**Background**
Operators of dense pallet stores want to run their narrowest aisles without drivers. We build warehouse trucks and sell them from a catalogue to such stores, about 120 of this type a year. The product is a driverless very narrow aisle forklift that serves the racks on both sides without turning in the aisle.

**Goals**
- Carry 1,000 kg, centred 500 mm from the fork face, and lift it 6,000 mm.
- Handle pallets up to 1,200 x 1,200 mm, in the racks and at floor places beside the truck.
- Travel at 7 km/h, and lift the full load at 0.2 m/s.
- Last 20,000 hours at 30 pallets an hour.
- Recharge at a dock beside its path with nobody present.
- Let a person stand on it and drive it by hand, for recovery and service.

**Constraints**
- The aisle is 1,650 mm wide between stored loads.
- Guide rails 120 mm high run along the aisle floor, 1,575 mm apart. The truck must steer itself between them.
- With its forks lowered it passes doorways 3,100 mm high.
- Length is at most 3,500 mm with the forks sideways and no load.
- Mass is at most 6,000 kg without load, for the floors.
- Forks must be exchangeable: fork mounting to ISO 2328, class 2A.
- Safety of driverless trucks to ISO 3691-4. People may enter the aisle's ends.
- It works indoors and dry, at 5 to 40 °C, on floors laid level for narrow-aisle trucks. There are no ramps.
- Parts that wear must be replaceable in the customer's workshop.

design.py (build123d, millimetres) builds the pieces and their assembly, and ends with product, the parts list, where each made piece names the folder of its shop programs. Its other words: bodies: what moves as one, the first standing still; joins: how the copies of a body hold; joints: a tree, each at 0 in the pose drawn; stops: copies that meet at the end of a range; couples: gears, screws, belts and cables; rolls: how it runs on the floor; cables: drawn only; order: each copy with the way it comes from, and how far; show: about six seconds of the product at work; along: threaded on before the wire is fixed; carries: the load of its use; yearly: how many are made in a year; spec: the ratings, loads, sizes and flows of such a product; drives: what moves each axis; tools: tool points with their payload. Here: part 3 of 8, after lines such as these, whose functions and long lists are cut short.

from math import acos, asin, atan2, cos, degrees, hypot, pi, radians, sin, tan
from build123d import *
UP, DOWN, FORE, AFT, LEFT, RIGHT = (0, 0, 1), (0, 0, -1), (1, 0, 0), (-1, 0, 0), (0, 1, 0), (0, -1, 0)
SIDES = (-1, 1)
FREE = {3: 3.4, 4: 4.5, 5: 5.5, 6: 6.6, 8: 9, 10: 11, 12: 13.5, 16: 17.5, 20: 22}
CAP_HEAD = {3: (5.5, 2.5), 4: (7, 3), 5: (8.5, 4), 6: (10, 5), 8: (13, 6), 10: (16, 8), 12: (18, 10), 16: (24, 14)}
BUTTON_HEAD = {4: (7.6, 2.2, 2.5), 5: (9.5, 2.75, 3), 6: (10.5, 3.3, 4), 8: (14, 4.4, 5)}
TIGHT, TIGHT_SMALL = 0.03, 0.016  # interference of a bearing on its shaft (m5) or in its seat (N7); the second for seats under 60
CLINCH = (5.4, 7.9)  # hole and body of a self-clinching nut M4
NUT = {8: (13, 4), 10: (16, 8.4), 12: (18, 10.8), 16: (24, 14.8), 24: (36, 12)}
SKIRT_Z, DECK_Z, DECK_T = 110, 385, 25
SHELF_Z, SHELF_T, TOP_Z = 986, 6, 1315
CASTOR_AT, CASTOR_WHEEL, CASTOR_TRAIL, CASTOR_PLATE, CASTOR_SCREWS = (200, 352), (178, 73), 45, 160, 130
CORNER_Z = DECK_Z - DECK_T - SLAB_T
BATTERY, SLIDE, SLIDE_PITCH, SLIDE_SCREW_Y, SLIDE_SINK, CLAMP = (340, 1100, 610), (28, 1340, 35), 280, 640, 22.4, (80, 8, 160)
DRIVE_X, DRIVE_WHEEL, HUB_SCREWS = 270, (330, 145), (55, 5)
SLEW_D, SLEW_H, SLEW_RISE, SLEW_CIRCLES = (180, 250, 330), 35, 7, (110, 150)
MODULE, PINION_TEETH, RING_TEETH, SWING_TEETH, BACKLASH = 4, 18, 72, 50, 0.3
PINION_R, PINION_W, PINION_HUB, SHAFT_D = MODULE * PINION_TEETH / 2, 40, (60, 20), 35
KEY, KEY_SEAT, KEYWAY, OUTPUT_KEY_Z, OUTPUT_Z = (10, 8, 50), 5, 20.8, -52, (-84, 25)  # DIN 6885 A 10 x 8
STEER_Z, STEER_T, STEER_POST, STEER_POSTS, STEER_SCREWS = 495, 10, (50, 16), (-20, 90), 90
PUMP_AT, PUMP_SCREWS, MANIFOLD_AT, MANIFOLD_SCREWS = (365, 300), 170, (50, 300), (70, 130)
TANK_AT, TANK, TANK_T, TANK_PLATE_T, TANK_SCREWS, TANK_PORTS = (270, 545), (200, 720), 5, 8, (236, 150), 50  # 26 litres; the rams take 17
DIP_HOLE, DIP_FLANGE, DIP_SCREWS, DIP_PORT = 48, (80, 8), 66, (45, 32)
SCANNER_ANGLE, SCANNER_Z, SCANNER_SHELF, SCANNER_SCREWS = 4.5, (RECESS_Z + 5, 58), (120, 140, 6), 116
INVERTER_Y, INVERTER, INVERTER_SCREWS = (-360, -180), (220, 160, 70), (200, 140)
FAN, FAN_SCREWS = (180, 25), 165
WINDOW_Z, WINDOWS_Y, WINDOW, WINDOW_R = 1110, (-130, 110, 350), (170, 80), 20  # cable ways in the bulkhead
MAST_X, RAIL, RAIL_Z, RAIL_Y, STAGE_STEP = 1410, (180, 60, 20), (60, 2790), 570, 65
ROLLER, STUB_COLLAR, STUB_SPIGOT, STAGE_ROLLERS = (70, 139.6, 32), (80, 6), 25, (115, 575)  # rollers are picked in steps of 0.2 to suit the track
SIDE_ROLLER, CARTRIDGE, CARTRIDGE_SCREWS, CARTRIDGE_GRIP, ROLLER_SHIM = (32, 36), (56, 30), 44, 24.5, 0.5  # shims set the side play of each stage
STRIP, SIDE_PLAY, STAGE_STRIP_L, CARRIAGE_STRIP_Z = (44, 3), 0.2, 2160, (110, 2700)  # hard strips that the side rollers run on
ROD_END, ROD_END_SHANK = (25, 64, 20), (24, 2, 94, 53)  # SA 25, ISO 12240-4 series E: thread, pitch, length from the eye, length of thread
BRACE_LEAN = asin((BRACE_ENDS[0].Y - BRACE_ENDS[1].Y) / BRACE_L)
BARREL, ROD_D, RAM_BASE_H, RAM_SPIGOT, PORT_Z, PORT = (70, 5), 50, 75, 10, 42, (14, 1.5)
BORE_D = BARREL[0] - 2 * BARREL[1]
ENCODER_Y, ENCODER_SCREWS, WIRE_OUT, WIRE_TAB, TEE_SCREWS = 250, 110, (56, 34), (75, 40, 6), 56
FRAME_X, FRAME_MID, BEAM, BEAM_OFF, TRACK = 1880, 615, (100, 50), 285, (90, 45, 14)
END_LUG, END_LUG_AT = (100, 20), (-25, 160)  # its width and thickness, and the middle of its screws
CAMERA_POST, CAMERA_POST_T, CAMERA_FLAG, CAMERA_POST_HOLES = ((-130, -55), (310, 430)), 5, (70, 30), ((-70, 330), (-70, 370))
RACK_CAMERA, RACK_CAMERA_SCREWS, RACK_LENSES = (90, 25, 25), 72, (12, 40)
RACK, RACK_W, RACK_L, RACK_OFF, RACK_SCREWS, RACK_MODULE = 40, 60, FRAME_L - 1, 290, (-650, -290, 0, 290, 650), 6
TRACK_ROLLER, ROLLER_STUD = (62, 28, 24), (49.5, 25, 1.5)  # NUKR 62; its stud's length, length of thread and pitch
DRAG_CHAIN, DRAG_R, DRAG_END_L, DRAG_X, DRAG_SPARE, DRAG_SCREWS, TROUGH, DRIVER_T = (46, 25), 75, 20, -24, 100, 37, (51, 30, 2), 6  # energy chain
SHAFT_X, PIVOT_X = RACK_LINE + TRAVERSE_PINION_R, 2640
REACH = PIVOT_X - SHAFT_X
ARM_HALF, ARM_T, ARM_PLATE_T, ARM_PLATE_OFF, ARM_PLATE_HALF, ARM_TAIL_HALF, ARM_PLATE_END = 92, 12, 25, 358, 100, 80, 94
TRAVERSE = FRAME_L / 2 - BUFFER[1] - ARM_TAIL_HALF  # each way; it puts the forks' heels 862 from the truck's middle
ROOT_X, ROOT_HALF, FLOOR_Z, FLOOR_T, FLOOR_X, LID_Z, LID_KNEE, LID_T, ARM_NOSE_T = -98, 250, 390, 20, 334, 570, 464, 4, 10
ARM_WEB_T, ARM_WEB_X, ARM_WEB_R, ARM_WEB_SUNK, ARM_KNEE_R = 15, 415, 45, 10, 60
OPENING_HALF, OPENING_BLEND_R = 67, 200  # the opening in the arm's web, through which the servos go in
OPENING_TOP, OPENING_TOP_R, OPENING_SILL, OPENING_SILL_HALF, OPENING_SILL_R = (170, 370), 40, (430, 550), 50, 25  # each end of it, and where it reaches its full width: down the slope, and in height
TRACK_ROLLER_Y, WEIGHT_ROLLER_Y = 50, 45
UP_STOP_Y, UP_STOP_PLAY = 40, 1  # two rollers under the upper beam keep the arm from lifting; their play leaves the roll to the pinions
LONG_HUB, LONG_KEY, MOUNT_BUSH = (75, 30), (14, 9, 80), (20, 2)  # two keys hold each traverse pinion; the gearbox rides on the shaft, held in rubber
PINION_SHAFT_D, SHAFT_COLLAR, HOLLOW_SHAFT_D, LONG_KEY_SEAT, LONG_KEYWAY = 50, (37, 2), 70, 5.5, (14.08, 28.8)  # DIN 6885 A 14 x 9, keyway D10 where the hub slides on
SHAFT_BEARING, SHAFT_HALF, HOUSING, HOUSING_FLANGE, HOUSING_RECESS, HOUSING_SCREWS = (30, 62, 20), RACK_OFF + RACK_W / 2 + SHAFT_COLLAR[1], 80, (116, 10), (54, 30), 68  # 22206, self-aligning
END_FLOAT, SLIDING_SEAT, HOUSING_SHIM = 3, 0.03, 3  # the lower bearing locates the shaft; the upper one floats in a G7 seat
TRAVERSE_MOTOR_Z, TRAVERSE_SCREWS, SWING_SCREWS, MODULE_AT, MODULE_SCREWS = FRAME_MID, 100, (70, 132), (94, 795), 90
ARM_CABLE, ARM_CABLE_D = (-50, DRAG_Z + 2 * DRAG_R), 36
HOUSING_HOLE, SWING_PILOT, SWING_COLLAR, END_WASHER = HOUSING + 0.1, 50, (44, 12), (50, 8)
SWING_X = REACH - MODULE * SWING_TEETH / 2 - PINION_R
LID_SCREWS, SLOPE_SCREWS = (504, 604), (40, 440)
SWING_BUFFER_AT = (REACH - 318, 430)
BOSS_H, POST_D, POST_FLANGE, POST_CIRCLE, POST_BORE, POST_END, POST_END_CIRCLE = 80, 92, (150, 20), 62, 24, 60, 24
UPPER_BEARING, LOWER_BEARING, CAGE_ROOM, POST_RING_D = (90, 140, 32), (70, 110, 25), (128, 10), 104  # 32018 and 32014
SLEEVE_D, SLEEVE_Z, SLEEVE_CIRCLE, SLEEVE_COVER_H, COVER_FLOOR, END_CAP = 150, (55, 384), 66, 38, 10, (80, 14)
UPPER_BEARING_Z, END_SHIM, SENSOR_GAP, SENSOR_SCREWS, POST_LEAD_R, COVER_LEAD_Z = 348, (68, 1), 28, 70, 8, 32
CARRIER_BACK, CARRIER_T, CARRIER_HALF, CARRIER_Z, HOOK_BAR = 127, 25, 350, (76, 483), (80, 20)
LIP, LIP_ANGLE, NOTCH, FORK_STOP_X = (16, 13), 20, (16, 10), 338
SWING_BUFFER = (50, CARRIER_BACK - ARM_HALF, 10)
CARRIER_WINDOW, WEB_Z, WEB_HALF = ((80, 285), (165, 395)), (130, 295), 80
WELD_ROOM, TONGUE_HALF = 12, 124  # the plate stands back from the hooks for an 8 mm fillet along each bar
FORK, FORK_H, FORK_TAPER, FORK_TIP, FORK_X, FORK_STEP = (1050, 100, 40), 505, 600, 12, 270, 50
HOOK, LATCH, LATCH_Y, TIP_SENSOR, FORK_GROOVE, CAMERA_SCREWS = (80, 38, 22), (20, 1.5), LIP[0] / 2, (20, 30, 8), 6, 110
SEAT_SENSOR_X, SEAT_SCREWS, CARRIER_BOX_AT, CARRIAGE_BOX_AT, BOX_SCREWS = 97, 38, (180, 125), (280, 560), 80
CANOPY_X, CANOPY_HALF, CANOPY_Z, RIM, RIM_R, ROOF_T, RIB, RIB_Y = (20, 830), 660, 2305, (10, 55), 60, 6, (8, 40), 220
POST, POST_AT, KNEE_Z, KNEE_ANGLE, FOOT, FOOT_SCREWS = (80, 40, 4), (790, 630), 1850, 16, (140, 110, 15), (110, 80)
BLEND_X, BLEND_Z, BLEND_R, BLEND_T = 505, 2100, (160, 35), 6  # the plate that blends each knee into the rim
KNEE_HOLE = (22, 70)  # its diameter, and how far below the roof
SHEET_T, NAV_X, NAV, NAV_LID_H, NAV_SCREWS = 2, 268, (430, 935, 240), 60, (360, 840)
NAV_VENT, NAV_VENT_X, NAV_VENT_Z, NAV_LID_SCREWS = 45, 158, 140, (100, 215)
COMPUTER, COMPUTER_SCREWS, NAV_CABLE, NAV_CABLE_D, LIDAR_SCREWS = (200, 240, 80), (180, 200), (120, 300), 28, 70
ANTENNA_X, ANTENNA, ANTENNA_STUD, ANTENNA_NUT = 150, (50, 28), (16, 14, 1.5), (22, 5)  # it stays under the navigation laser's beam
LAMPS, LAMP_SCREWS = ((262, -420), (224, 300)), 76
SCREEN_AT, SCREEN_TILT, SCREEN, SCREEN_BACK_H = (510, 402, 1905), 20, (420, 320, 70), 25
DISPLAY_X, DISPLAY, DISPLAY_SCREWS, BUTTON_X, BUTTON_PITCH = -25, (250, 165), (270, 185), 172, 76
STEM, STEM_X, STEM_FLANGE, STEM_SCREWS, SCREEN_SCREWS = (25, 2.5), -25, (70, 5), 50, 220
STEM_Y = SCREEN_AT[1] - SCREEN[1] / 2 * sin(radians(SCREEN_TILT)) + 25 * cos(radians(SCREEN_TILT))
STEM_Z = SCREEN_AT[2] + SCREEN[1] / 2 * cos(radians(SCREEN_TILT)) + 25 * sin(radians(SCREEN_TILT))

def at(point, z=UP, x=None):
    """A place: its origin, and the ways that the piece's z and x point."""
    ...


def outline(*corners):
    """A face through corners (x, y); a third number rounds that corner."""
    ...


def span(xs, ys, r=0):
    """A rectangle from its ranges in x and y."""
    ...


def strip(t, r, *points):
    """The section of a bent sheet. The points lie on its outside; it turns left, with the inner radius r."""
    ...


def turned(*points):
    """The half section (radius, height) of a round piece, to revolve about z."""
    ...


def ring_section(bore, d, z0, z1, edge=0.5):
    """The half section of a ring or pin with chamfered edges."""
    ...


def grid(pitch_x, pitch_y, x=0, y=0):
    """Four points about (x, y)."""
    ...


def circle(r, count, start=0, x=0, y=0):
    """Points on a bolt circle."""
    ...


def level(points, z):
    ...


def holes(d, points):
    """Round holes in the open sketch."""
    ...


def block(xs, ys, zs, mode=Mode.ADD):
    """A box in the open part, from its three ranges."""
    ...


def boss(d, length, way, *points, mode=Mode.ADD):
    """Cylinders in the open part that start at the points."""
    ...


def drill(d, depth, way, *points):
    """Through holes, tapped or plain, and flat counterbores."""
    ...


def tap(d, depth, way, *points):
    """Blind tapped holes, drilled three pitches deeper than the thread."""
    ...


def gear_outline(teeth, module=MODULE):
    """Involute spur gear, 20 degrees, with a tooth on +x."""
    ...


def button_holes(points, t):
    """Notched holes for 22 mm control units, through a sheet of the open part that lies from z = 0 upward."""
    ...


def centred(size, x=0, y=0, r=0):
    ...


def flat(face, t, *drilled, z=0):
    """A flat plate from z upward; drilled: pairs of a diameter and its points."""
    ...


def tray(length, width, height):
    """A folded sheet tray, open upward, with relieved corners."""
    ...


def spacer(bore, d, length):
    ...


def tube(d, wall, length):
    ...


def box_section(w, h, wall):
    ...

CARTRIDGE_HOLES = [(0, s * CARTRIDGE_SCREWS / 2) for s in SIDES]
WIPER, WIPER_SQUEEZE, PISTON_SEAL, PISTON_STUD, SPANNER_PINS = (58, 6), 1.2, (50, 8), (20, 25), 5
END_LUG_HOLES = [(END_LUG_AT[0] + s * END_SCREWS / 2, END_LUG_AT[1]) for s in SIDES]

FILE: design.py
def make_end_lug():
    """It hangs under the upper beam's end, and stiffens the frame's corner."""
    (width, t), (x, z) = END_LUG, END_LUG_AT
    return flat(span((x - width / 2, x + width / 2), (z - 25, BEAM_OFF - BEAM[1] / 2)), t, (12, END_LUG_HOLES), z=-t / 2)


RACK_CAMERA_AT = (CAMERA_FLAG[0] - RACK_CAMERA[0] / 2, CAMERA_POST[1][1] - CAMERA_FLAG[1] / 2)


def make_camera_post():
    """It holds a rack camera above the arm's way. The camera sees beams and free places whether the forks are loaded or not."""
    ((back, front), (foot, top)), (tip, depth), (x, z) = CAMERA_POST, CAMERA_FLAG, RACK_CAMERA_AT
    return flat(outline((back, foot, 10), (front, foot, 3), (front, top - depth, 5), (tip, top - depth, 3), (tip, top, 3), (back, top, 10)), CAMERA_POST_T, (FREE[6], CAMERA_POST_HOLES),
                *[(d, [(x + s * pitch / 2, z) for s in SIDES]) for d, pitch in ((5, RACK_CAMERA_SCREWS), (RACK_LENSES[0] + 1, RACK_LENSES[1]))], z=-CAMERA_POST_T / 2)


def make_chain_trough():
    """It keeps the energy chain off the rollers' track; y = 0 is the chain's fixed end."""
    width, height, t = TROUGH
    with BuildPart() as part:
        extrude(Plane.XZ.offset(DRAG_END_L) * strip(t, t, (-width / 2, height), (-width / 2, 0), (width / 2, 0), (width / 2, height)), -TRAVERSE - DRAG_R - DRAG_SPARE - DRAG_END_L)
        drill(FREE[4], t, UP, *[(s * DRAG_SCREWS / 2, -DRAG_END_L / 2, 0) for s in SIDES])
    return part.part


def make_chain_driver():
    """It carries the energy chain's moving end behind the arm's root."""
    root = SHAFT_X + ROOT_X - FRAME_X - DRAG_X
    return flat(span((-DRAG_CHAIN[0] / 2 - 1, root), (-DRAG_END_L, 0)), DRIVER_T, (4, [(s * DRAG_SCREWS / 2, -DRAG_END_L / 2) for s in SIDES]), z=-DRIVER_T)


# Arm: x from the pinion shaft, z from the underside of the forks

ARM_IN = ARM_HALF - ARM_T
ARM_LOW, ARM_HIGH = FRAME_MID - ARM_PLATE_OFF, FRAME_MID + ARM_PLATE_OFF
SLOPE = Vector(LID_KNEE - ARM_PLATE_END - 5, 0, LID_Z - ARM_HIGH).normalized()
SLOPE_UP = Vector(-SLOPE.Z, 0, SLOPE.X)
LID_HOLES = [(Vector(x, s * (ARM_HALF - ARM_T / 2), LID_Z), Vector(UP)) for s in SIDES for x in LID_SCREWS]
LID_HOLES += [(Vector(ARM_PLATE_END + 5, s * (ARM_HALF - ARM_T / 2), ARM_HIGH) + SLOPE * d, SLOPE_UP) for s in SIDES for d in SLOPE_SCREWS]
BELLY = Vector(FLOOR_X - ARM_PLATE_END, 0, FLOOR_Z - ARM_LOW)
SET_SCREW_OFF = RACK_OFF - RACK_W / 2 - LONG_HUB[1] / 2
WEIGHT_ROLLER_Z = FRAME_MID - BEAM_OFF + BEAM[1] / 2 + STRIP[1] + TRACK_ROLLER[0] / 2
UP_STOP_Z = FRAME_MID + BEAM_OFF - BEAM[1] / 2 - UP_STOP_PLAY - TRACK_ROLLER[0] / 2
LEVEL_ROLLERS = [(s * y, z) for y, z in ((WEIGHT_ROLLER_Y, WEIGHT_ROLLER_Z), (UP_STOP_Y, UP_STOP_Z)) for s in SIDES]


def make_arm_side():
    notch = ROOT_X + ARM_PLATE_T + 40
    with BuildPart() as part:
        with BuildSketch(Plane.XZ):
            add(outline((notch, ARM_LOW), (ARM_PLATE_END, ARM_LOW), (FLOOR_X, FLOOR_Z), (REACH, FLOOR_Z), (REACH, LID_Z), (LID_KNEE, LID_Z, ARM_KNEE_R), (ARM_PLATE_END + 5, ARM_HIGH), (notch, ARM_HIGH),
                        (notch, FRAME_MID + ROOT_HALF), (ROOT_X, FRAME_MID + ROOT_HALF), (ROOT_X, FRAME_MID - ROOT_HALF), (notch, FRAME_MID - ROOT_HALF)))
            holes(16, [(0, FRAME_MID + s * SET_SCREW_OFF) for s in SIDES])  # for the key to the pinions' set screws
            holes(FREE[6], [(MODULE_AT[0] + s * MODULE_SCREWS / 2, MODULE_AT[1]) for s in SIDES])
            holes(SWING_BUFFER[2], [SWING_BUFFER_AT])
        extrude(amount=ARM_T / 2, both=True)
        for point, out in LID_HOLES:
            if point.Y > 0:
                tap(5, 12, -out, (point.X, 0, point.Z))
    return part.part


def make_arm_root():
    with BuildPart() as part:
        with BuildSketch(Plane.YZ.offset(ROOT_X)):
            add(span((-ARM_IN, ARM_IN), (FRAME_MID - ROOT_HALF, FRAME_MID + ROOT_HALF)))
            holes(TRACK_ROLLER[2], LEVEL_ROLLERS)
            holes(MOUNT_BUSH[0], grid(TRAVERSE_SCREWS, TRAVERSE_SCREWS, 0, TRAVERSE_MOTOR_Z))
            holes(ARM_CABLE_D, [ARM_CABLE])
        extrude(amount=ARM_PLATE_T)
    return part.part


def make_arm_plate():
    """Top and bottom of the arm's root: it carries two track rollers and a bearing of the pinion shaft."""
    x = FRAME_X - SHAFT_X
    half = ((x - 40, ARM_TAIL_HALF, 10), (ROOT_X + 40, ARM_TAIL_HALF, 20), (-26, ARM_PLATE_HALF, 20), (ARM_PLATE_END, ARM_PLATE_HALF, 5))
    return flat(outline(*half, *[(u, -v, r) for u, v, r in half[::-1]]), ARM_PLATE_T,
                (TRACK_ROLLER[2], [(x, s * TRACK_ROLLER_Y) for s in SIDES]), (HOUSING_HOLE, [(0, 0)]), (8, grid(HOUSING_SCREWS, HOUSING_SCREWS)))


def make_arm_belly():
    """Its ends leave V grooves for the welds to the lower plate and the floor."""
    return flat(span((0, BELLY.length), (-ARM_IN, ARM_IN)), ARM_T)


def make_arm_web():
    """It runs under the lid from the upper plate down to the floor, and closes the arm against the twist of a sideways load."""
    top = Vector(ARM_PLATE_END + 5 - ARM_WEB_SUNK / SLOPE_UP.X, 0, ARM_HIGH)
    length = (ARM_WEB_X - top.X) / SLOPE.X
    knee, through = top + SLOPE * length, -2 * ARM_WEB_T
    upper = ((OPENING_TOP[0], OPENING_TOP_R, OPENING_TOP_R), (OPENING_TOP[1], OPENING_HALF, OPENING_BLEND_R), (length, OPENING_HALF, 0))
    lower = ((OPENING_SILL_HALF, OPENING_SILL[0], OPENING_SILL_R), (OPENING_HALF, OPENING_SILL[1], OPENING_BLEND_R), (OPENING_HALF, knee.Z, 0))
    with BuildPart() as part:
        extrude(Plane.XZ * strip(ARM_WEB_T, ARM_WEB_R, (ARM_WEB_X, FLOOR_Z + FLOOR_T), (knee.X, knee.Z), (top.X, top.Z)), ARM_IN, both=True)
        extrude(at(top, SLOPE_UP, SLOPE) * outline(*upper, *[(u, -v, r) for u, v, r in upper[::-1]]), through, mode=Mode.SUBTRACT)
        extrude(Plane.YZ.offset(ARM_WEB_X) * outline(*lower, *[(-u, v, r) for u, v, r in lower[::-1]]), through, mode=Mode.SUBTRACT)
    return part.part


def make_arm_floor():
    with BuildPart() as part:
        with BuildSketch():
            add(span((FLOOR_X, REACH - 50), (-ARM_IN, ARM_IN)))
            holes(2 * ARM_IN, [(REACH, 0)])
            holes(SWING_PILOT, [(SWING_X, 0)])
            holes(8, grid(*SWING_SCREWS, SWING_X))
        extrude(amount=FLOOR_T)
    return part.part


def make_arm_nose():
    with BuildPart() as part:
        revolve(Plane.YZ * span((-ARM_IN - ARM_NOSE_T, -ARM_IN), (FLOOR_Z, LID_Z)), Axis.Z, 180)
    return part.part


def make_pivot_boss():
    with BuildPart() as part:
        revolve(ring_section(POST_D, 2 * ARM_IN - 0.1, 0, BOSS_H, 1))
        tap(12, 28, DOWN, *level(circle(POST_CIRCLE, 8, 22.5), BOSS_H))
    return part.part


def make_arm_lid():
    start, half = Vector(ARM_PLATE_END + 5, 0, ARM_HIGH) + SLOPE * 12, ARM_HALF + 3
    with BuildPart() as part:
        extrude(Plane.XZ * strip(LID_T, ARM_KNEE_R - LID_T, (start.X, start.Z), (LID_KNEE, LID_Z), (REACH + half + 1, LID_Z)), half, both=True)
        extrude(outline((0, -half), (REACH + half, -half, half), (REACH + half, half, half), (0, half)), ARM_HIGH + 10, mode=Mode.INTERSECT)
        for point, out in LID_HOLES:
            drill(FREE[5], LID_T, out, point)
    return part.part


LONG_KEY_Z = RACK_OFF - LONG_HUB[1] / 2


def key_seat(key, d, depth, z, side=1):
    """The seat of a parallel key on the +x or -x side of a shaft."""
    extrude(Plane.YZ.offset(side * (d / 2 - depth)) * centred((key[0], key[2]), 0, z, key[0] / 2), side * depth, mode=Mode.SUBTRACT)


def make_pinion_shaft():
    """One shaft joins both pinions; the key in its middle carries only the gearbox's torque."""
    r, journal, end = PINION_SHAFT_D / 2 - 0.01, (SHAFT_BEARING[0] + TIGHT_SMALL) / 2, SHAFT_HALF + SHAFT_BEARING[2]
    collar, step = SHAFT_COLLAR[0] / 2, SHAFT_HALF - SHAFT_COLLAR[1]
    half = ((r, step - 1), (r - 1, step), (collar, step), (collar, SHAFT_HALF), (journal, SHAFT_HALF), (journal, end - 1), (journal - 1, end), (0, end))
    with BuildPart() as part:
        revolve(turned(*half, *[(x, -z) for x, z in half[::-1]]))
        key_seat(LONG_KEY, PINION_SHAFT_D, LONG_KEY_SEAT, 0)
        for way, side in grid(2, 2):
            key_seat(LONG_KEY, PINION_SHAFT_D, LONG_KEY_SEAT, way * LONG_KEY_Z, side)
    return part.part


def bearing_housing(bore, shim=0, end_float=0):
    """Its flange bears on z = 0."""
    r, seat, (flange, t) = HOUSING / 2, bore / 2, HOUSING_FLANGE
    top = shim + ARM_PLATE_OFF + ARM_PLATE_T - SHAFT_HALF
    floor, recess = top - SHAFT_BEARING[2] - end_float, HOUSING_RECESS[0] / 2
    with BuildPart() as part:
        revolve(turned((0, -t), (flange / 2 - 1, -t), (flange / 2, 1 - t), (flange / 2, 0), (r, 0), (r, top - 1), (r - 1, top), (seat + 0.5, top), (seat, top - 0.5), (seat, floor), (recess, floor), (recess, floor - HOUSING_RECESS[1]), (0, floor - HOUSING_RECESS[1])))
        drill(FREE[8], t, DOWN, *level(grid(HOUSING_SCREWS, HOUSING_SCREWS), 0))
    return part.part


def make_bearing_housing():
    return bearing_housing(SHAFT_BEARING[1] - TIGHT)


def make_floating_housing():
    return bearing_housing(SHAFT_BEARING[1] + SLIDING_SEAT, HOUSING_SHIM, END_FLOAT)


def make_housing_shim():
    """It is picked from 0 to 6 to suit the height of the welded arm."""
    return flat(Face(Wire.make_circle(HOUSING_FLANGE[0] / 2)), HOUSING_SHIM, (HOUSING + 0.5, [(0, 0)]), (FREE[8], grid(HOUSING_SCREWS, HOUSING_SCREWS)))


def make_pinion_spacer():
    """It lies between the swing pinion and the collar of its shaft."""
    return spacer(SHAFT_D + 0.2, SWING_COLLAR[0], FLOOR_Z + FLOOR_T - SWING_COLLAR[1] - SLEEVE_Z[1])


def make_end_washer():
    """The screw in the shaft's end draws it against the swing pinion's hub."""
    return flat(Face(Wire.make_circle(END_WASHER[0] / 2)), END_WASHER[1], (FREE[12], [(0, 0)]))


POST_TOP = FLOOR_Z + BOSS_H + POST_FLANGE[1]


def make_king_post():
    """It has no shoulder where it is bent most: the upper bearing bears on the boss through a ring."""
    seat, shoulder, upper, lower = FLOOR_Z + BOSS_H, UPPER_BEARING_Z + UPPER_BEARING[2], (UPPER_BEARING[0] + TIGHT) / 2, (LOWER_BEARING[0] + TIGHT) / 2
    r, flange, end, step = POST_D / 2 - 0.02, POST_FLANGE[0] / 2, POST_END + END_SHIM[1], POST_END + LOWER_BEARING[2] + 8
    with BuildPart() as part:
        revolve(turned((POST_BORE / 2, end), (lower - 1, end), (lower, end + 1), (lower, step), (upper - 1, step + 40), (upper - 1, UPPER_BEARING_Z - 10), (upper, UPPER_BEARING_Z - 4), (upper, shoulder),
                       (r, FLOOR_Z - 1), (r, seat), (flange, seat), (flange, POST_TOP - 1), (flange - 1, POST_TOP), (POST_BORE / 2, POST_TOP)))
        drill(FREE[12], POST_FLANGE[1], UP, *level(circle(POST_CIRCLE, 8, 22.5), seat))
        tap(10, 24, UP, *level(circle(POST_END_CIRCLE, 4, 45), end))
        tap(5, 10, DOWN, *[(0, s * SENSOR_SCREWS / 2, POST_TOP) for s in SIDES])
    return part.part


def make_post_ring():
    return spacer(POST_D + 0.2, POST_RING_D, FLOOR_Z - UPPER_BEARING_Z - UPPER_BEARING[2])


def make_end_shim():
    """It is picked to set the preload of the two taper roller bearings."""
    return flat(Face(Wire.make_circle(END_SHIM[0] / 2)), END_SHIM[1], (POST_BORE, [(0, 0)]), (FREE[10], circle(POST_END_CIRCLE, 4, 45)))


def make_end_cap():
    """It carries the lower bearing, and with it the forks and their load."""
    with BuildPart() as part:
        revolve(ring_section(POST_BORE, END_CAP[0], -END_CAP[1], 0))
        drill(FREE[10], END_CAP[1], DOWN, *level(circle(POST_END_CIRCLE, 4, 45), 0))
    return part.part


# Fork carrier, about the pivot

def make_swing_sleeve():
    """It turns on the king post; the swing gear is cut on its collar."""
    (low, high), r, upper, lower = SLEEVE_Z, SLEEVE_D / 2, UPPER_BEARING[1] / 2 - TIGHT, LOWER_BEARING[1] / 2 - TIGHT
    floor, relief = POST_END + LOWER_BEARING[2], UPPER_BEARING_Z - CAGE_ROOM[1]
    with BuildPart() as part:
        extrude(Pos(0, 0, high - PINION_W) * gear_outline(SWING_TEETH), PINION_W, dir=UP)
        boss(SLEEVE_D, high - low - PINION_W, UP, (0, 0, low))
        revolve(turned((0, low), (lower + 1, low), (lower, low + 1), (lower, floor), (50, floor), (50, relief), (CAGE_ROOM[0] / 2, relief),
                       (CAGE_ROOM[0] / 2, UPPER_BEARING_Z), (upper, UPPER_BEARING_Z), (upper, high - 1), (upper + 1, high), (0, high)), mode=Mode.SUBTRACT)
        tap(6, 14, UP, *level(circle(SLEEVE_CIRCLE, 4, 45), low))
    return part.part


def make_sleeve_cover():
    r, h = SLEEVE_D / 2, SLEEVE_COVER_H
    with BuildPart() as part:
        revolve(turned((4, -h), (r - 1, -h), (r, 1 - h), (r, 0), (50, 0), (50, COVER_FLOOR - h), (4, COVER_FLOOR - h)))
        drill(FREE[6], h, DOWN, *level(circle(SLEEVE_CIRCLE, 4, 45), 0))
        drill(7, 30, LEFT, *[(s * POST_LEAD_R, -r, COVER_LEAD_Z - SLEEVE_Z[0]) for s in SIDES])  # cables of the camera and the carrier's sensors
    return part.part


def make_carrier_web():
    with BuildPart() as part:
        with BuildSketch():
            add(span((-WEB_HALF, WEB_HALF), (-CARRIER_BACK, -25)))
            holes(SLEEVE_D + 0.1, [(0, 0)])
        extrude(amount=CARRIER_T)
    return part.part


CARRIER_PLATE_Z = (CARRIER_Z[0] + LIP[1], CARRIER_Z[1] - LIP[1])


def make_carrier_plate():
    """A tongue between the forks carries the camera and the pallet sensor."""
    low, high = CARRIER_PLATE_Z[0] + WELD_ROOM, CARRIER_PLATE_Z[1] - WELD_ROOM
    half = ((TONGUE_HALF, CARRIER_PLATE_Z[0], 2), (TONGUE_HALF, low, 5), (CARRIER_HALF, low, 5), (CARRIER_HALF, high, 5))
    with BuildPart() as part:
        with BuildSketch(Plane.XZ.offset(CARRIER_BACK)):
            add(outline(*half, *[(-x, z, r) for x, z, r in half[::-1]]))
            add([span([s * x for x in CARRIER_WINDOW[0]], CARRIER_WINDOW[1], 15) for s in SIDES], mode=Mode.SUBTRACT)
        extrude(amount=CARRIER_T)
        tap(6, 14, UP, *[(s * CAMERA_SCREWS / 2, -CARRIER_BACK - CARRIER_T / 2, CARRIER_PLATE_Z[0]) for s in SIDES])
        tap(4, 10, UP, *[(SEAT_SENSOR_X + s * SEAT_SCREWS / 2, -CARRIER_BACK - CARRIER_T / 2, CARRIER_PLATE_Z[0]) for s in SIDES])
        tap(4, 10, RIGHT, *[(CARRIER_BOX_AT[0] + s * BOX_SCREWS / 2, -CARRIER_BACK, CARRIER_BOX_AT[1]) for s in SIDES])
    return part.part


def make_hook_bar():
    """ISO 2328 class 2: the lip along y = 0 has a 20 degree flank behind, and notches for the forks' latches. Its face is z = 0."""
    height, t = HOOK_BAR
    with BuildPart() as part:
        with BuildSketch():
            add(span((-CARRIER_HALF, CARRIER_HALF), (-height, 0)))
            add([centred((NOTCH[0], 2 * NOTCH[1]), s * (FORK_X - k * FORK_STEP), 0, 2) for s in SIDES for k in range(3)], mode=Mode.SUBTRACT)
        extrude(amount=t)
        extrude(Plane.YZ * outline((0, LIP[0]), (0, t), ((LIP[0] - t) / tan(radians(LIP_ANGLE)), t)), CARRIER_HALF, both=True, mode=Mode.SUBTRACT)
        tap(8, 16, RIGHT, *[(s * FORK_STOP_X, 0, LIP[0] / 2) for s in SIDES])
    return part.part


# Canopy, navigation box and screen

def rim_path(inset):
    """Half of the canopy's rim, so far inside its outer face."""
    y = CANOPY_HALF - inset
    return (CANOPY_X[1] - inset, 0.3), (CANOPY_X[1] - inset, y), (CANOPY_X[0] + inset, y), (CANOPY_X[0] + inset, 0.3)


def make_canopy_rim():
    with BuildPart() as part:
        extrude(strip(RIM[0], RIM_R - RIM[0], *rim_path(0)), RIM[1] / 2, both=True)
    return part.part


STEM_AT = (SCREEN_AT[0] + STEM_X, STEM_Y)
ROOF_X = (CANOPY_X[0] + RIM[0], CANOPY_X[1] - RIM[0])


def make_roof():
    y = CANOPY_HALF - RIM[0]
    return flat(span(ROOF_X, (-y, y), RIM_R - RIM[0]), ROOF_T, (6, grid(*NAV_SCREWS, NAV_X)), (5, grid(*COMPUTER_SCREWS, NAV_X) + circle(STEM_SCREWS / 2, 3, 0, *STEM_AT)),
                (4, [(x + s * LAMP_SCREWS / 2, y) for x, y in LAMPS for s in SIDES]), (20, LAMPS), (NAV_CABLE_D, [(NAV_X + NAV_CABLE[0], s * NAV_CABLE[1]) for s in SIDES]), z=-ROOF_T)


def make_canopy_rib():
    with BuildPart() as part:
        block(ROOF_X, (-RIB[0] / 2, RIB[0] / 2), (-RIB[1], 0))
    return part.part


def mitred(section, length, start, end):
    """A tube along z; its cuts rise toward +x by these angles."""
    with BuildPart() as part:
        extrude(Pos(0, 0, -100) * section, length + 200)
        for z, angle, keep in ((0, start, Keep.TOP), (length, end, Keep.BOTTOM)):
            split(bisect_by=Plane((0, 0, z), z_dir=(-sin(radians(angle)), 0, cos(radians(angle)))), keep=keep)
    return part.part


POST_L = KNEE_Z - TOP_Z - FOOT[2]
KNEE_L = (CANOPY_Z - ROOF_T - KNEE_Z) / cos(radians(KNEE_ANGLE))
STEM_L = CANOPY_Z - ROOF_T - STEM_FLANGE[1] - STEM_Z


def make_canopy_post():
    return mitred(box_section(*POST), POST_L, 0, KNEE_ANGLE / 2)


def make_canopy_knee():
    with BuildPart() as part:
        add(mitred(box_section(*POST), KNEE_L, -KNEE_ANGLE / 2, -KNEE_ANGLE))
        drill(KNEE_HOLE[0], POST[0] / 2, AFT, (0, 0, KNEE_L - KNEE_HOLE[1]))  # cable way
    return part.part


def make_canopy_blend():
    """It lies on a knee's outer face, under the rim."""
    top, front, lean = CANOPY_Z - RIM[1], CANOPY_X[1] - RIM_R, radians(KNEE_ANGLE)
    toe, edge = top - BLEND_T, lambda s, z: (POST_AT[0] - (z - KNEE_Z) * tan(lean) + s * POST[0] / 2 / cos(lean), z)
    face = outline((BLEND_X, top), (BLEND_X, toe), (*edge(-1, toe), BLEND_R[0]), edge(-1, BLEND_Z), edge(1, BLEND_Z), (*edge(1, toe), BLEND_R[1]), (front, toe), (front, top))
    return flat(face, BLEND_T, z=-BLEND_T / 2)


def make_canopy_foot():
    return flat(centred(FOOT[:2], r=10), FOOT[2], (FREE[10], grid(*FOOT_SCREWS)), (28, [(0, 0)]))


NAV_LID_HOLES = [(s * NAV_LID_SCREWS[0], NAV_LID_SCREWS[1]) for s in SIDES]


def make_navigation_box():
    with BuildPart() as part:
        add(tray(*NAV))
        extrude([Plane.XZ * centred((NAV_VENT, NAV_VENT), s * NAV_VENT_X, NAV_VENT_Z, 3) for s in SIDES], NAV[1], both=True, mode=Mode.SUBTRACT)
        drill(CLINCH[0], NAV[1], LEFT, *[(x, -NAV[1] / 2, z) for x, z in NAV_LID_HOLES])
        drill(FREE[6], SHEET_T, UP, *level(grid(*NAV_SCREWS), 0))
        drill(FREE[5], SHEET_T, UP, *level(grid(*COMPUTER_SCREWS), 0))
        drill(20, SHEET_T, UP, *[(x - NAV_X, y, 0) for x, y in LAMPS])
        drill(NAV_CABLE_D, SHEET_T, UP, *[(NAV_CABLE[0], s * NAV_CABLE[1], 0) for s in SIDES])
    return part.part


NAV_LID = (NAV[0] + 2 * SHEET_T + 1, NAV[1] + 2 * SHEET_T, NAV_LID_H)
NAV_TOP = NAV[2] + 2 * SHEET_T + 1


def make_navigation_lid():
    with BuildPart() as part:
        add(tray(*NAV_LID))
        drill(FREE[4], NAV_LID[1], LEFT, *[(x, -NAV_LID[1] / 2, NAV_TOP - z) for x, z in NAV_LID_HOLES])
        drill(FREE[5], SHEET_T, UP, *[(s * LIDAR_SCREWS / 2, 0, 0) for s in SIDES])
        drill(20, SHEET_T, UP, (0, 0, 0))
        drill(ANTENNA_STUD[0] + 0.5, SHEET_T, UP, (ANTENNA_X, 0, 0))
    return part.part


SCREEN_BACK = (SCREEN[0] - 2 * SHEET_T, SCREEN[1] - 2 * SHEET_T - 1, SCREEN_BACK_H)


def make_screen_case():
    """Its face is z = 0, and y runs down it."""
    with BuildPart() as part:
        add(tray(*SCREEN))
        extrude(centred(DISPLAY, DISPLAY_X, 0, 3), SHEET_T, mode=Mode.SUBTRACT)
        drill(CLINCH[0], SHEET_T, UP, *level(grid(*DISPLAY_SCREWS, DISPLAY_X), 0))
        button_holes([(BUTTON_X, k * BUTTON_PITCH) for k in (-1, 0, 1)], SHEET_T)
        drill(FREE[4], SCREEN[0], FORE, *[(-SCREEN[0] / 2, s * SCREEN_SCREWS / 2, SCREEN[2] - 16) for s in SIDES])
        drill(18, SHEET_T, LEFT, (STEM_X, -SCREEN[1] / 2, 25))
    return part.part


def make_screen_back():
    with BuildPart() as part:
        add(tray(*SCREEN_BACK))
        drill(CLINCH[0], SCREEN[0], FORE, *[(-SCREEN[0] / 2, s * SCREEN_SCREWS / 2, 16) for s in SIDES])
    return part.part


def make_screen_stem():
    with BuildPart() as part:
        add(mitred(Face(Wire.make_circle(STEM[0] / 2), [Wire.make_circle(STEM[0] / 2 - STEM[1])]), STEM_L, SCREEN_TILT, 0))
        drill(14, STEM[0] / 2, AFT, (0, 0, STEM_L - 40))  # cable way
    return part.part


def make_stem_flange():
    return flat(Face(Wire.make_circle(STEM_FLANGE[0] / 2)), STEM_FLANGE[1], (FREE[5], circle(STEM_SCREWS / 2, 3)))


# Standard parts

def hexagon(flats, z0, z1, mode=Mode.ADD):
    extrude(Pos(0, 0, z0) * outline(*circle(flats / 2 / cos(pi / 6), 6)), z1 - z0, mode=mode)


def make_cap_screw(d, length):
    """ISO 4762"""
    head, key = CAP_HEAD[d]
    with BuildPart() as part:
        revolve(turned((0, -length), (d / 2 - 0.4, -length), (d / 2, 0.4 - length), (d / 2, 0), (head / 2, 0), (head / 2, 0.9 * d), (head / 2 - 0.1 * d, d), (0, d)))
        hexagon(key, 0.45 * d, d, Mode.SUBTRACT)
    return part.part


def make_low_screw(d, length):
    """DIN 7984"""
    head, h = CAP_HEAD[d][0], 0.6 * d
    with BuildPart() as part:
        revolve(turned((0, -length), (d / 2 - 0.4, -length), (d / 2, 0.4 - length), (d / 2, 0), (head / 2, 0), (head / 2, h - 0.5), (head / 2 - 0.5, h), (0, h)))
        hexagon(0.7 * d, 0.15 * d, h, Mode.SUBTRACT)
    return part.part


def make_button_screw(d, length):
    """ISO 7380"""
    head, h, key = BUTTON_HEAD[d]
    with BuildPart() as part:
        revolve(turned((0, -length), (d / 2, -length), (d / 2, 0), (head / 2, 0), (head / 2, 0.15 * h), (0.38 * head, 0.72 * h), (0.7 * key, h), (0, h)))
        hexagon(key, 0.4 * h, h, Mode.SUBTRACT)
    return part.part


def make_countersunk_screw(d, length):
    """ISO 10642"""
    with BuildPart() as part:
        revolve(turned((0, -length), (d / 2, -length), (d / 2, -0.62 * d), (1.12 * d, 0), (0, 0)))
        hexagon(0.6 * d, -0.4 * d, 0, Mode.SUBTRACT)
    return part.part


def make_hex_bolt(d, length):
    """ISO 4017"""
    with BuildPart() as part:
        hexagon(NUT[d][0], 0, 0.625 * d)
        boss(d, length, DOWN, (0, 0, 0))
    return part.part


def make_set_screw(d, length):
    """ISO 4026"""
    with BuildPart() as part:
        revolve(ring_section(0, d, -length, 0, 0.6))
        hexagon(d / 2, -0.4 * length, 0, Mode.SUBTRACT)
    return part.part


def nut(d, flats, h):
    with BuildPart() as part:
        hexagon(flats, 0, h)
        drill(d, h, UP, (0, 0, 0))
    return part.part


def make_nut(d):
    """ISO 4032; M8 and M24 are the thin nuts of ISO 4035 and ISO 8675."""
    return nut(d, *NUT[d])


def make_clinch_nut():
    with BuildPart() as part:
        revolve(turned((2, -0.9), (CLINCH[0] / 2, -0.9), (CLINCH[0] / 2, 0), (CLINCH[1] / 2, 0), (CLINCH[1] / 2, 2), (2, 2)))
    return part.part


def make_round(d, length):
    with BuildPart() as part:
        extrude(Face(Wire.make_circle(d / 2)), length)
    return part.part


def make_washer(bore, d, t):
    return tube(d, (d - bore) / 2, t)


def make_dowel(d, length):
    """ISO 2338"""
    with BuildPart() as part:
        revolve(ring_section(0, d, 0, length, d / 10))
    return part.part


def make_key(key, d, depth):
    """DIN 6885 A, as it lies in a shaft along z."""
    with BuildPart() as part:
        extrude(Plane.YZ.offset(d / 2 - depth) * centred((key[0], key[2]), r=key[0] / 2), key[1])
    return part.part


def make_inner_ring(bore, d, width):
    return tube(bore + 0.32 * (d - bore), 0.16 * (d - bore), width)


def make_outer_ring(bore, d, width):
    return tube(d, 0.34 * (d - bore) - 0.3, width)


def make_cone(bore, d, width):
    """Inner ring of a taper roller bearing with its rollers; the wide end is z = 0."""
    with BuildPart() as part:
        revolve(turned((bore / 2, 0), (d / 2 - 5, 0), (d / 2 - 5 - width / 4, width), (bore / 2, width)))
    return part.part


def make_cup(d, width):
    with BuildPart() as part:
        revolve(turned((d / 2 - 4.95, 0), (d / 2, 0), (d / 2, width), (d / 2 - 4.95 - width / 4, width)))
    return part.part

def make_tyre(bore, d, width, edge=4):
    with BuildPart() as part:
        revolve(turned((bore / 2, -width / 2), (d / 2, -width / 2, edge), (d / 2, width / 2, edge), (bore / 2, width / 2)))
    return part.part


def make_piston_seal():
    """A U-cup, open downward; its lips are drawn free, 0.6 larger than the bore."""
    a, b, h = PISTON_SEAL[0] / 2, BORE_D / 2, PISTON_SEAL[1]
    with BuildPart() as part:
        revolve(turned((a, 0), (a + 1.6, 0), (a + 2.5, 3), (b - 1.2, 0), (b + 0.6, 0.5), (b - 0.1, 4), (b - 0.1, h), (a, h)))
    return part.part


def make_track_roller():
    """Its stud lies in a reamed hole up to z = 0."""
    (d, width, stud), length, rim = TRACK_ROLLER, ROLLER_STUD[0], 1.3
    with BuildPart() as part:
        revolve(turned((0, -length), (stud / 2, -length), (stud / 2, 0), (19, 0), (19, rim), (d / 2, rim, 1), (d / 2, rim + width, 1), (0, rim + width)))
        hexagon(14, width - 7, width + rim, Mode.SUBTRACT)
    return part.part


def make_side_roller():
    """A needle roller along x in its cartridge, as in a combined mast bearing."""
    (d, width), top = SIDE_ROLLER, STAGE_STEP - RAIL[2] - STRIP[1] - SIDE_PLAY - STUB_COLLAR[1] - ROLLER_SHIM
    with BuildPart() as part:
        revolve(ring_section(0, CARTRIDGE[0] - 0.1, 0, CARTRIDGE[1]))
        extrude(Pos(0, 0, 2) * centred((width + 1, d + 1)), CARTRIDGE[1], mode=Mode.SUBTRACT)
        boss(d, width, FORE, (-width / 2, 0, top - d / 2))
        boss(d / 2, width + 2, FORE, (-width / 2 - 1, 0, top - d / 2))
        drill(FREE[4], CARTRIDGE[1], UP, *level(CARTRIDGE_HOLES, 0))
        drill(8, CARTRIDGE[1], UP, *level(CARTRIDGE_HOLES, CARTRIDGE_GRIP))
    return part.part


def make_mount_bush():
    """Its inner sleeve stands proud at both ends; the plate lies from z = 0 upward."""
    d, proud = MOUNT_BUSH
    with BuildPart() as part:
        boss(d + 0.1, ARM_PLATE_T, UP, (0, 0, 0))
        boss(14, ARM_PLATE_T + 2 * proud, UP, (0, 0, -proud))
        drill(8.2, ARM_PLATE_T + 2 * proud, UP, (0, 0, -proud))
    return part.part


def make_buffer(d, height, stud):
    with BuildPart() as part:
        boss(d, height, UP, (0, 0, 0))
        boss(stud, 12, DOWN, (0, 0, 0))
    return part.part


def make_rod_end():
    """Its ball is drawn as it sits, leaning with the brace."""
    way = Vector(cos(BRACE_LEAN), 0, sin(BRACE_LEAN))
    with BuildPart() as part:
        revolve(turned((0, -ROD_END[2] / 2), (15, -ROD_END[2] / 2), (16, -8.5), (ROD_END[1] / 2, -8.5, 3), (ROD_END[1] / 2, 8.5, 3), (16, 8.5), (15, ROD_END[2] / 2), (0, ROD_END[2] / 2)))
        boss(ROD_END_SHANK[0], ROD_END_SHANK[2] - 27, way, way * 27)
        drill(ROD_END[0], ROD_END[2], UP, (0, 0, -ROD_END[2] / 2))
    return part.part


def make_chain_anchor():
    """The clevis end is up; the chain is pinned at z = 75."""
    with BuildPart() as part:
        boss(16, 85, UP, (0, 0, -42))
        block((-9, 9), (-13, 13), (43, 75))
    return part.part


def make_fitting():
    """24 degree cone adaptor, ISO 8434-1."""
    with BuildPart() as part:
        hexagon(19, 0, 10)
        boss(PORT[0], 42, UP, (0, 0, -12))
        drill(8, 42, UP, (0, 0, -12))
    return part.part


def make_tee():
    """Its back is z = 0; ports at both ends and on top (+y)."""
    with BuildPart() as part:
        block((-38, 38), (-22, 22), (0, 40))
        boss(16, 116, FORE, (-58, 0, 26))
        boss(20, 20, LEFT, (0, 22, 26))
        drill(FREE[6], 40, UP, *[(s * TEE_SCREWS / 2, 0, 0) for s in SIDES])
    return part.part


def make_post(flats, d, length, stud):
    """Hexagon spacer, male below and female above."""
    with BuildPart() as part:
        hexagon(flats, 0, length)
        boss(d, stud, DOWN, (0, 0, 0))
        drill(d, min(2.5 * d, length - 2), DOWN, (0, 0, length))
    return part.part


def make_grommet(hole, sheet):
    """The sheet lies from z = 0 upward."""
    r, bore, lip = hole / 2, hole / 2 - 2.5, 2 if hole > KNEE_HOLE[0] else 1
    with BuildPart() as part:
        revolve(turned((bore, -3), (r + 2, -3, 1.5), (r + 2, 0), (r, 0), (r, sheet), (r + lip, sheet), (r + lip, sheet + 3, 1.5), (bore, sheet + 3)))
    return part.part


def make_edge_trim(size, sheet):
    """A strip of U section, as it lies round a window; the sheet lies from z = 0 upward."""
    with BuildPart() as part:
        for grown, low, high in ((2, -3, 0), (0, 0, sheet), (2, sheet, sheet + 3)):
            extrude(Pos(0, 0, low) * centred([v + 2 * grown for v in size], r=WINDOW_R + grown), high - low)
        extrude(centred([v - 5 for v in size], r=WINDOW_R - 2.5), sheet + 3, both=True, mode=Mode.SUBTRACT)
    return part.part


def make_clip_in(size, sheet):
    """A moulded pull or vent that snaps into a cut-out; the sheet's face is z = 0."""
    w, h = size[0] - 0.4, size[1] - 0.4
    with BuildPart() as part:
        extrude(centred((w + 6, h + 6), r=5), 2)
        extrude(centred((w, h), r=4), -sheet - 10)
        for s in SIDES:
            extrude(Plane.XZ * outline((s * (w / 2 - 1), -sheet - 0.3), (s * (w / 2 + 0.8), -sheet - 0.3), (s * (w / 2 - 0.1), -sheet - 6), (s * (w / 2 - 1), -sheet - 6)), 8, both=True)
        extrude(Pos(0, 0, 2) * centred((w - 3, h - 3), r=3), -sheet - 10, mode=Mode.SUBTRACT)
    return part.part


# Bought units

def make_castor_plate():
    with BuildPart() as part:
        extrude(centred((CASTOR_PLATE, CASTOR_PLATE), r=12), -10)
        boss(100, 14, DOWN, (0, 0, -10))
        drill(FREE[12], 10, DOWN, *level(grid(CASTOR_SCREWS, CASTOR_SCREWS), 0))
        drill(60.2, 14, DOWN, (0, 0, -10))
    return part.part


def make_castor_fork():
    axle, half = CASTOR_WHEEL[0] / 2 - CORNER_Z, CASTOR_WHEEL[1] / 2 + 0.2
    with BuildPart() as part:
        boss(60, 14.2, DOWN, (0, 0, -10.1))
        boss(100, 40, DOWN, (0, 0, -24.2))
        for s in SIDES:
            extrude(Plane.XZ.offset(-s * (half + 4)) * outline((25, -40), (-25, -40), (-CASTOR_TRAIL - 35, axle - 25, 15), (-CASTOR_TRAIL + 25, axle - 25, 15)), 4, both=True)
        boss(25, 2 * half, LEFT, (-CASTOR_TRAIL, -half, axle))
    return part.part


def make_slew_outer():
    with BuildPart() as part:
        revolve(ring_section(SLEW_D[1] + 0.3, SLEW_D[2], 0, SLEW_H, 1))
        with Locations((0, 0, (SLEW_H + SLEW_RISE) / 2)):
            Torus(SLEW_D[1] / 2, 7.05, mode=Mode.SUBTRACT)
        drill(FREE[12], SLEW_H, UP, *level(circle(SLEW_CIRCLES[1], 8, 22.5), 0))
        drill(20, 13, DOWN, *level(circle(SLEW_CIRCLES[1], 8, 22.5), SLEW_H))
    return part.part


def make_slew_inner():
    with BuildPart() as part:
        revolve(ring_section(SLEW_D[0], SLEW_D[1], 0, SLEW_H, 1))
        with Locations((0, 0, (SLEW_H - SLEW_RISE) / 2)):
            Torus(SLEW_D[1] / 2, 7)  # its row of balls
        drill(FREE[10], SLEW_H, UP, *level(circle(SLEW_CIRCLES[0], 8, 22.5), 0))
    return part.part


AXLE_Z, NECK_Z = DRIVE_WHEEL[0] / 2, DECK_Z + SLEW_RISE


def make_drive_gearbox():
    """About the steering axis, from the floor."""
    with BuildPart() as part:
        extrude(Plane.XZ.offset(-80) * outline((-100, AXLE_Z - 100, 85), (100, AXLE_Z - 100, 85), (80, 350, 10), (-80, 350, 10)), -85)
        boss(150, 10, LEFT, (0, 165, AXLE_Z))
        boss(SLEW_D[1] - 5, NECK_Z - 337, UP, (0, 0, 337))
        boss(SLEW_D[0] - 0.1, 12, UP, (0, 0, NECK_Z))
        drill(80.2, 50, LEFT, (0, 80, AXLE_Z))
        drill(10, 30, DOWN, *level(circle(SLEW_CIRCLES[0], 8, 22.5), NECK_Z))
        drill(32.1, 40, DOWN, (0, 0, NECK_Z + 12))
    return part.part


def make_drive_hub():
    """Along z, from the middle of the wheel."""
    with BuildPart() as part:
        revolve(turned((0, 25), (35, 25), (35, 40), (72, 40), (72, 72), (40, 72), (40, 129.9), (0, 129.9)))
        drill(12, 32, UP, *level(circle(*HUB_SCREWS), 40))
    return part.part


def make_drive_wheel():
    r, half = DRIVE_WHEEL[0] / 2, DRIVE_WHEEL[1] / 2
    with BuildPart() as part:
        revolve(turned((35.05, 25), (120, 25, 10), (120, -half), (r, -half, 8), (r, half, 8), (120, half), (120, 40, 10), (35.05, 40)))
        drill(FREE[12], 15, UP, *level(circle(*HUB_SCREWS), 25))
    return part.part


MOTOR_H = 330


def make_traction_motor():
    with BuildPart() as part:
        revolve(turned((0, -90), (16, -90), (16, -8), (89.9, -8), (89.9, 0), (125, 0), (125, 15), (90, 15), (90, MOTOR_H, 10), (0, MOTOR_H)))
        block((80, 125), (-30, 30), (230, 310))
        drill(FREE[10], 15, UP, *level(circle(SLEW_CIRCLES[0], 8, 22.5), 0))
        drill(6, 16, DOWN, *level(circle(62, 3), MOTOR_H))
    return part.part


def make_brake():
    with BuildPart() as part:
        revolve(ring_section(0, 150, 0, 48, 3))
        drill(FREE[6], 48, UP, *level(circle(62, 3), 0))
    return part.part


def make_output_shaft():
    """A gearbox's output, from inside its flange z = 0 downward."""
    with BuildPart() as part:
        revolve(ring_section(0, SHAFT_D - 0.02, *OUTPUT_Z, 1))
        key_seat(KEY, SHAFT_D, KEY_SEAT, OUTPUT_KEY_Z)
    return part.part


def make_swing_output():
    """It has a collar, and a centre hole DIN 332 D M12."""
    with BuildPart() as part:
        add(make_output_shaft())
        revolve(ring_section(0, SWING_COLLAR[0], -SWING_COLLAR[1], OUTPUT_Z[1]))
        tap(12, 28, UP, (0, 0, OUTPUT_Z[0]))
    return part.part


def make_steering_gearmotor():
    with BuildPart() as part:
        extrude(centred((110, 110), r=8), 12)
        boss(75.8, 8, DOWN, (0, 0, 0))
        boss(100, 130, UP, (0, 0, 12))
        extrude(Pos(0, 0, 142) * centred((80, 80), r=10), 150)
        boss(66, 40, UP, (0, 0, 292))
        block((-20, 20), (-60, -40), (240, 280))
        drill(FREE[8], 12, UP, *level(grid(STEER_SCREWS, STEER_SCREWS), 0))
        drill(SHAFT_D + 0.1, 33.1, UP, (0, 0, -8))
    return part.part


GEARBOX_BACK = ROOT_X + ARM_PLATE_T + MOUNT_BUSH[1]


def make_traverse_gearmotor():
    """About its hollow shaft; rubber bushes in the arm's root plate take its torque."""
    back = GEARBOX_BACK
    with BuildPart() as part:
        extrude(Plane.YZ.offset(back) * centred((130, 130), r=8), 130)
        extrude(Plane.YZ.offset(back + 130) * centred((90, 90), r=12), 170)
        boss(76, 40, FORE, (back + 300, 0, 0))
        drill(HOLLOW_SHAFT_D + 0.2, 130, UP, (0, 0, -65))
        drill(8, 20, FORE, *[(back, y, z) for y, z in grid(TRAVERSE_SCREWS, TRAVERSE_SCREWS)])
    return part.part


def make_hollow_shaft():
    with BuildPart() as part:
        revolve(ring_section(PINION_SHAFT_D, HOLLOW_SHAFT_D, -68, 68, 1))
        revolve([Plane.XZ * span((32, 40), (s * 65.05, s * 68)) for s in SIDES])
        block((0, LONG_KEYWAY[1]), (-LONG_KEYWAY[0] / 2, LONG_KEYWAY[0] / 2), (-68, 68), Mode.SUBTRACT)
    return part.part


def make_swing_gearmotor():
    with BuildPart() as part:
        extrude(span((-60, 50), (-75, 75), 6), 12)
        extrude(Pos(0, 0, 12) * span((-60, 50), (-52, 52), 10), 108)
        boss(49.8, 10, DOWN, (0, 0, 0))
        extrude(Plane.YZ.offset(-60) * centred((80, 80), 0, 68, 10), -165)
        boss(66, 40, AFT, (-225, 0, 68))
        drill(FREE[8], 12, UP, *level(grid(*SWING_SCREWS), 0))
        drill(SWING_COLLAR[0] + 0.1, 35.1, UP, (0, 0, -10))
    return part.part


def make_pump_unit():
    """Motor upright on its foot, gear pump on top."""
    with BuildPart() as part:
        extrude(centred((200, 200), r=15), 15)
        revolve(turned((0, 15), (95, 15), (95, 380, 10), (60, 380), (60, 400), (0, 400)))
        extrude(Pos(0, 0, 400) * centred((90, 110), r=15), 110)
        block((-40, 40), (-125, -85), (270, 350))
        boss(22, 20, UP, (0, -30, 510))
        boss(36, 20, UP, (0, 30, 510))
        drill(FREE[10], 15, UP, *level(grid(PUMP_SCREWS, PUMP_SCREWS), 0))
    return part.part


def make_manifold():
    with BuildPart() as part:
        extrude(centred((90, 150), r=5), 10)
        block((-45, 45), (-52, 52), (10, 110))
        boss(38, 60, AFT, *[(-45, s * 24, 75) for s in SIDES])
        boss(24, 20, UP, *level(grid(50, 60), 110))
        drill(FREE[8], 10, UP, *level(grid(*MANIFOLD_SCREWS), 0))
    return part.part


def dip_pipe(d, *body):
    """It hangs in the tank from its flange on z = 0 to 25 above the floor; its elbow points along x."""
    (flange, t), (reach, height), end = DIP_FLANGE, DIP_PORT, 25 - TANK[1] - TANK_PLATE_T
    with BuildPart() as part:
        revolve(turned((0, end), (d / 2, end), (d / 2, 0), (flange / 2, 0), (flange / 2, t), (23, t), (23, height + 20, 5), (0, height + 20)))
        boss(DIP_HOLE - 2, body[1] - body[0], UP, (0, 0, body[0]))
        boss(d, reach, FORE, (0, 0, height))
        drill(d - 8, height - end, UP, (0, 0, end))
        drill(d - 8, reach, FORE, (0, 0, height))
        drill(FREE[6], t, UP, *[(0, s * DIP_SCREWS / 2, 0) for s in SIDES])
    return part.part


def make_suction_pipe():
    return dip_pipe(33, 30 - TANK[1], 120 - TANK[1])


def make_return_filter():
    return dip_pipe(24, -220, 0)


def make_filler():
    with BuildPart() as part:
        revolve(turned((0, -12), (12, -12), (12, 0), (25, 0), (25, 35, 6), (0, 35)))
    return part.part


def make_battery():
    x, y, z = BATTERY
    with BuildPart() as part:
        extrude(centred((x, y), r=8), z)
        extrude(Pos(0, 0, z) * centred((x - 16, y - 16), r=4), -20, mode=Mode.SUBTRACT)
        block((-45, 45), (y / 2, y / 2 + 60), (z - 110, z - 60))
        for s in SIDES:
            drill(10, 18, (0, -s, 0), (0, s * y / 2, 60 - SLIDE[2]))
    return part.part


def make_inverter():
    x, y, z = INVERTER
    with BuildPart() as part:
        extrude(centred((x, y), r=6), 8)
        extrude(Pos(0, 0, 8) * centred((x - 40, y), r=10), z - 8, taper=3)
        boss(18, 12, UP, *[(k * 32, 40, z) for k in range(-2, 3)])
        block((-30, 30), (-55, -30), (z, z + 15))
        drill(FREE[5], 8, UP, *level(grid(*INVERTER_SCREWS), 0))
    return part.part


def make_unit(unit):
    """A boxed unit with two screw ears and a terminal strip."""
    _, (x, y, z), pitch = unit
    with BuildPart() as part:
        extrude(centred((x, y), r=4), 8)
        extrude(Pos(0, 0, 8) * centred((pitch - 22, y), r=4), z - 8)
        block((15 - pitch / 2, pitch / 2 - 15), (10 - y / 2, y / 2 - 10), (z, z + 10))
        drill(FREE[5], 8, UP, *[(s * pitch / 2, 0, 0) for s in SIDES])
    return part.part


def make_fan():
    size, depth = FAN
    with BuildPart() as part:
        with BuildSketch():
            RectangleRounded(size, size, 7)
            Circle(size / 2 - 4, mode=Mode.SUBTRACT)
            Circle(32)
            with PolarLocations(size / 4, 7):
                Rectangle(size / 2 - 2, 14)
            holes(FREE[4], grid(FAN_SCREWS, FAN_SCREWS))
        extrude(amount=depth)
    return part.part


def make_scanner():
    """Its foot is z = 0, and it scans in the plane z = -103."""
    with BuildPart() as part:
        extrude(centred((90, SCANNER_SCREWS + 18), r=8), -6)
        extrude(centred((100, 96), r=12), -88)
        revolve(turned((0, -88), (46, -88), (40, -118), (0, -118)))
        drill(FREE[6], 6, DOWN, *[(0, s * SCANNER_SCREWS / 2, 0) for s in SIDES])
    return part.part
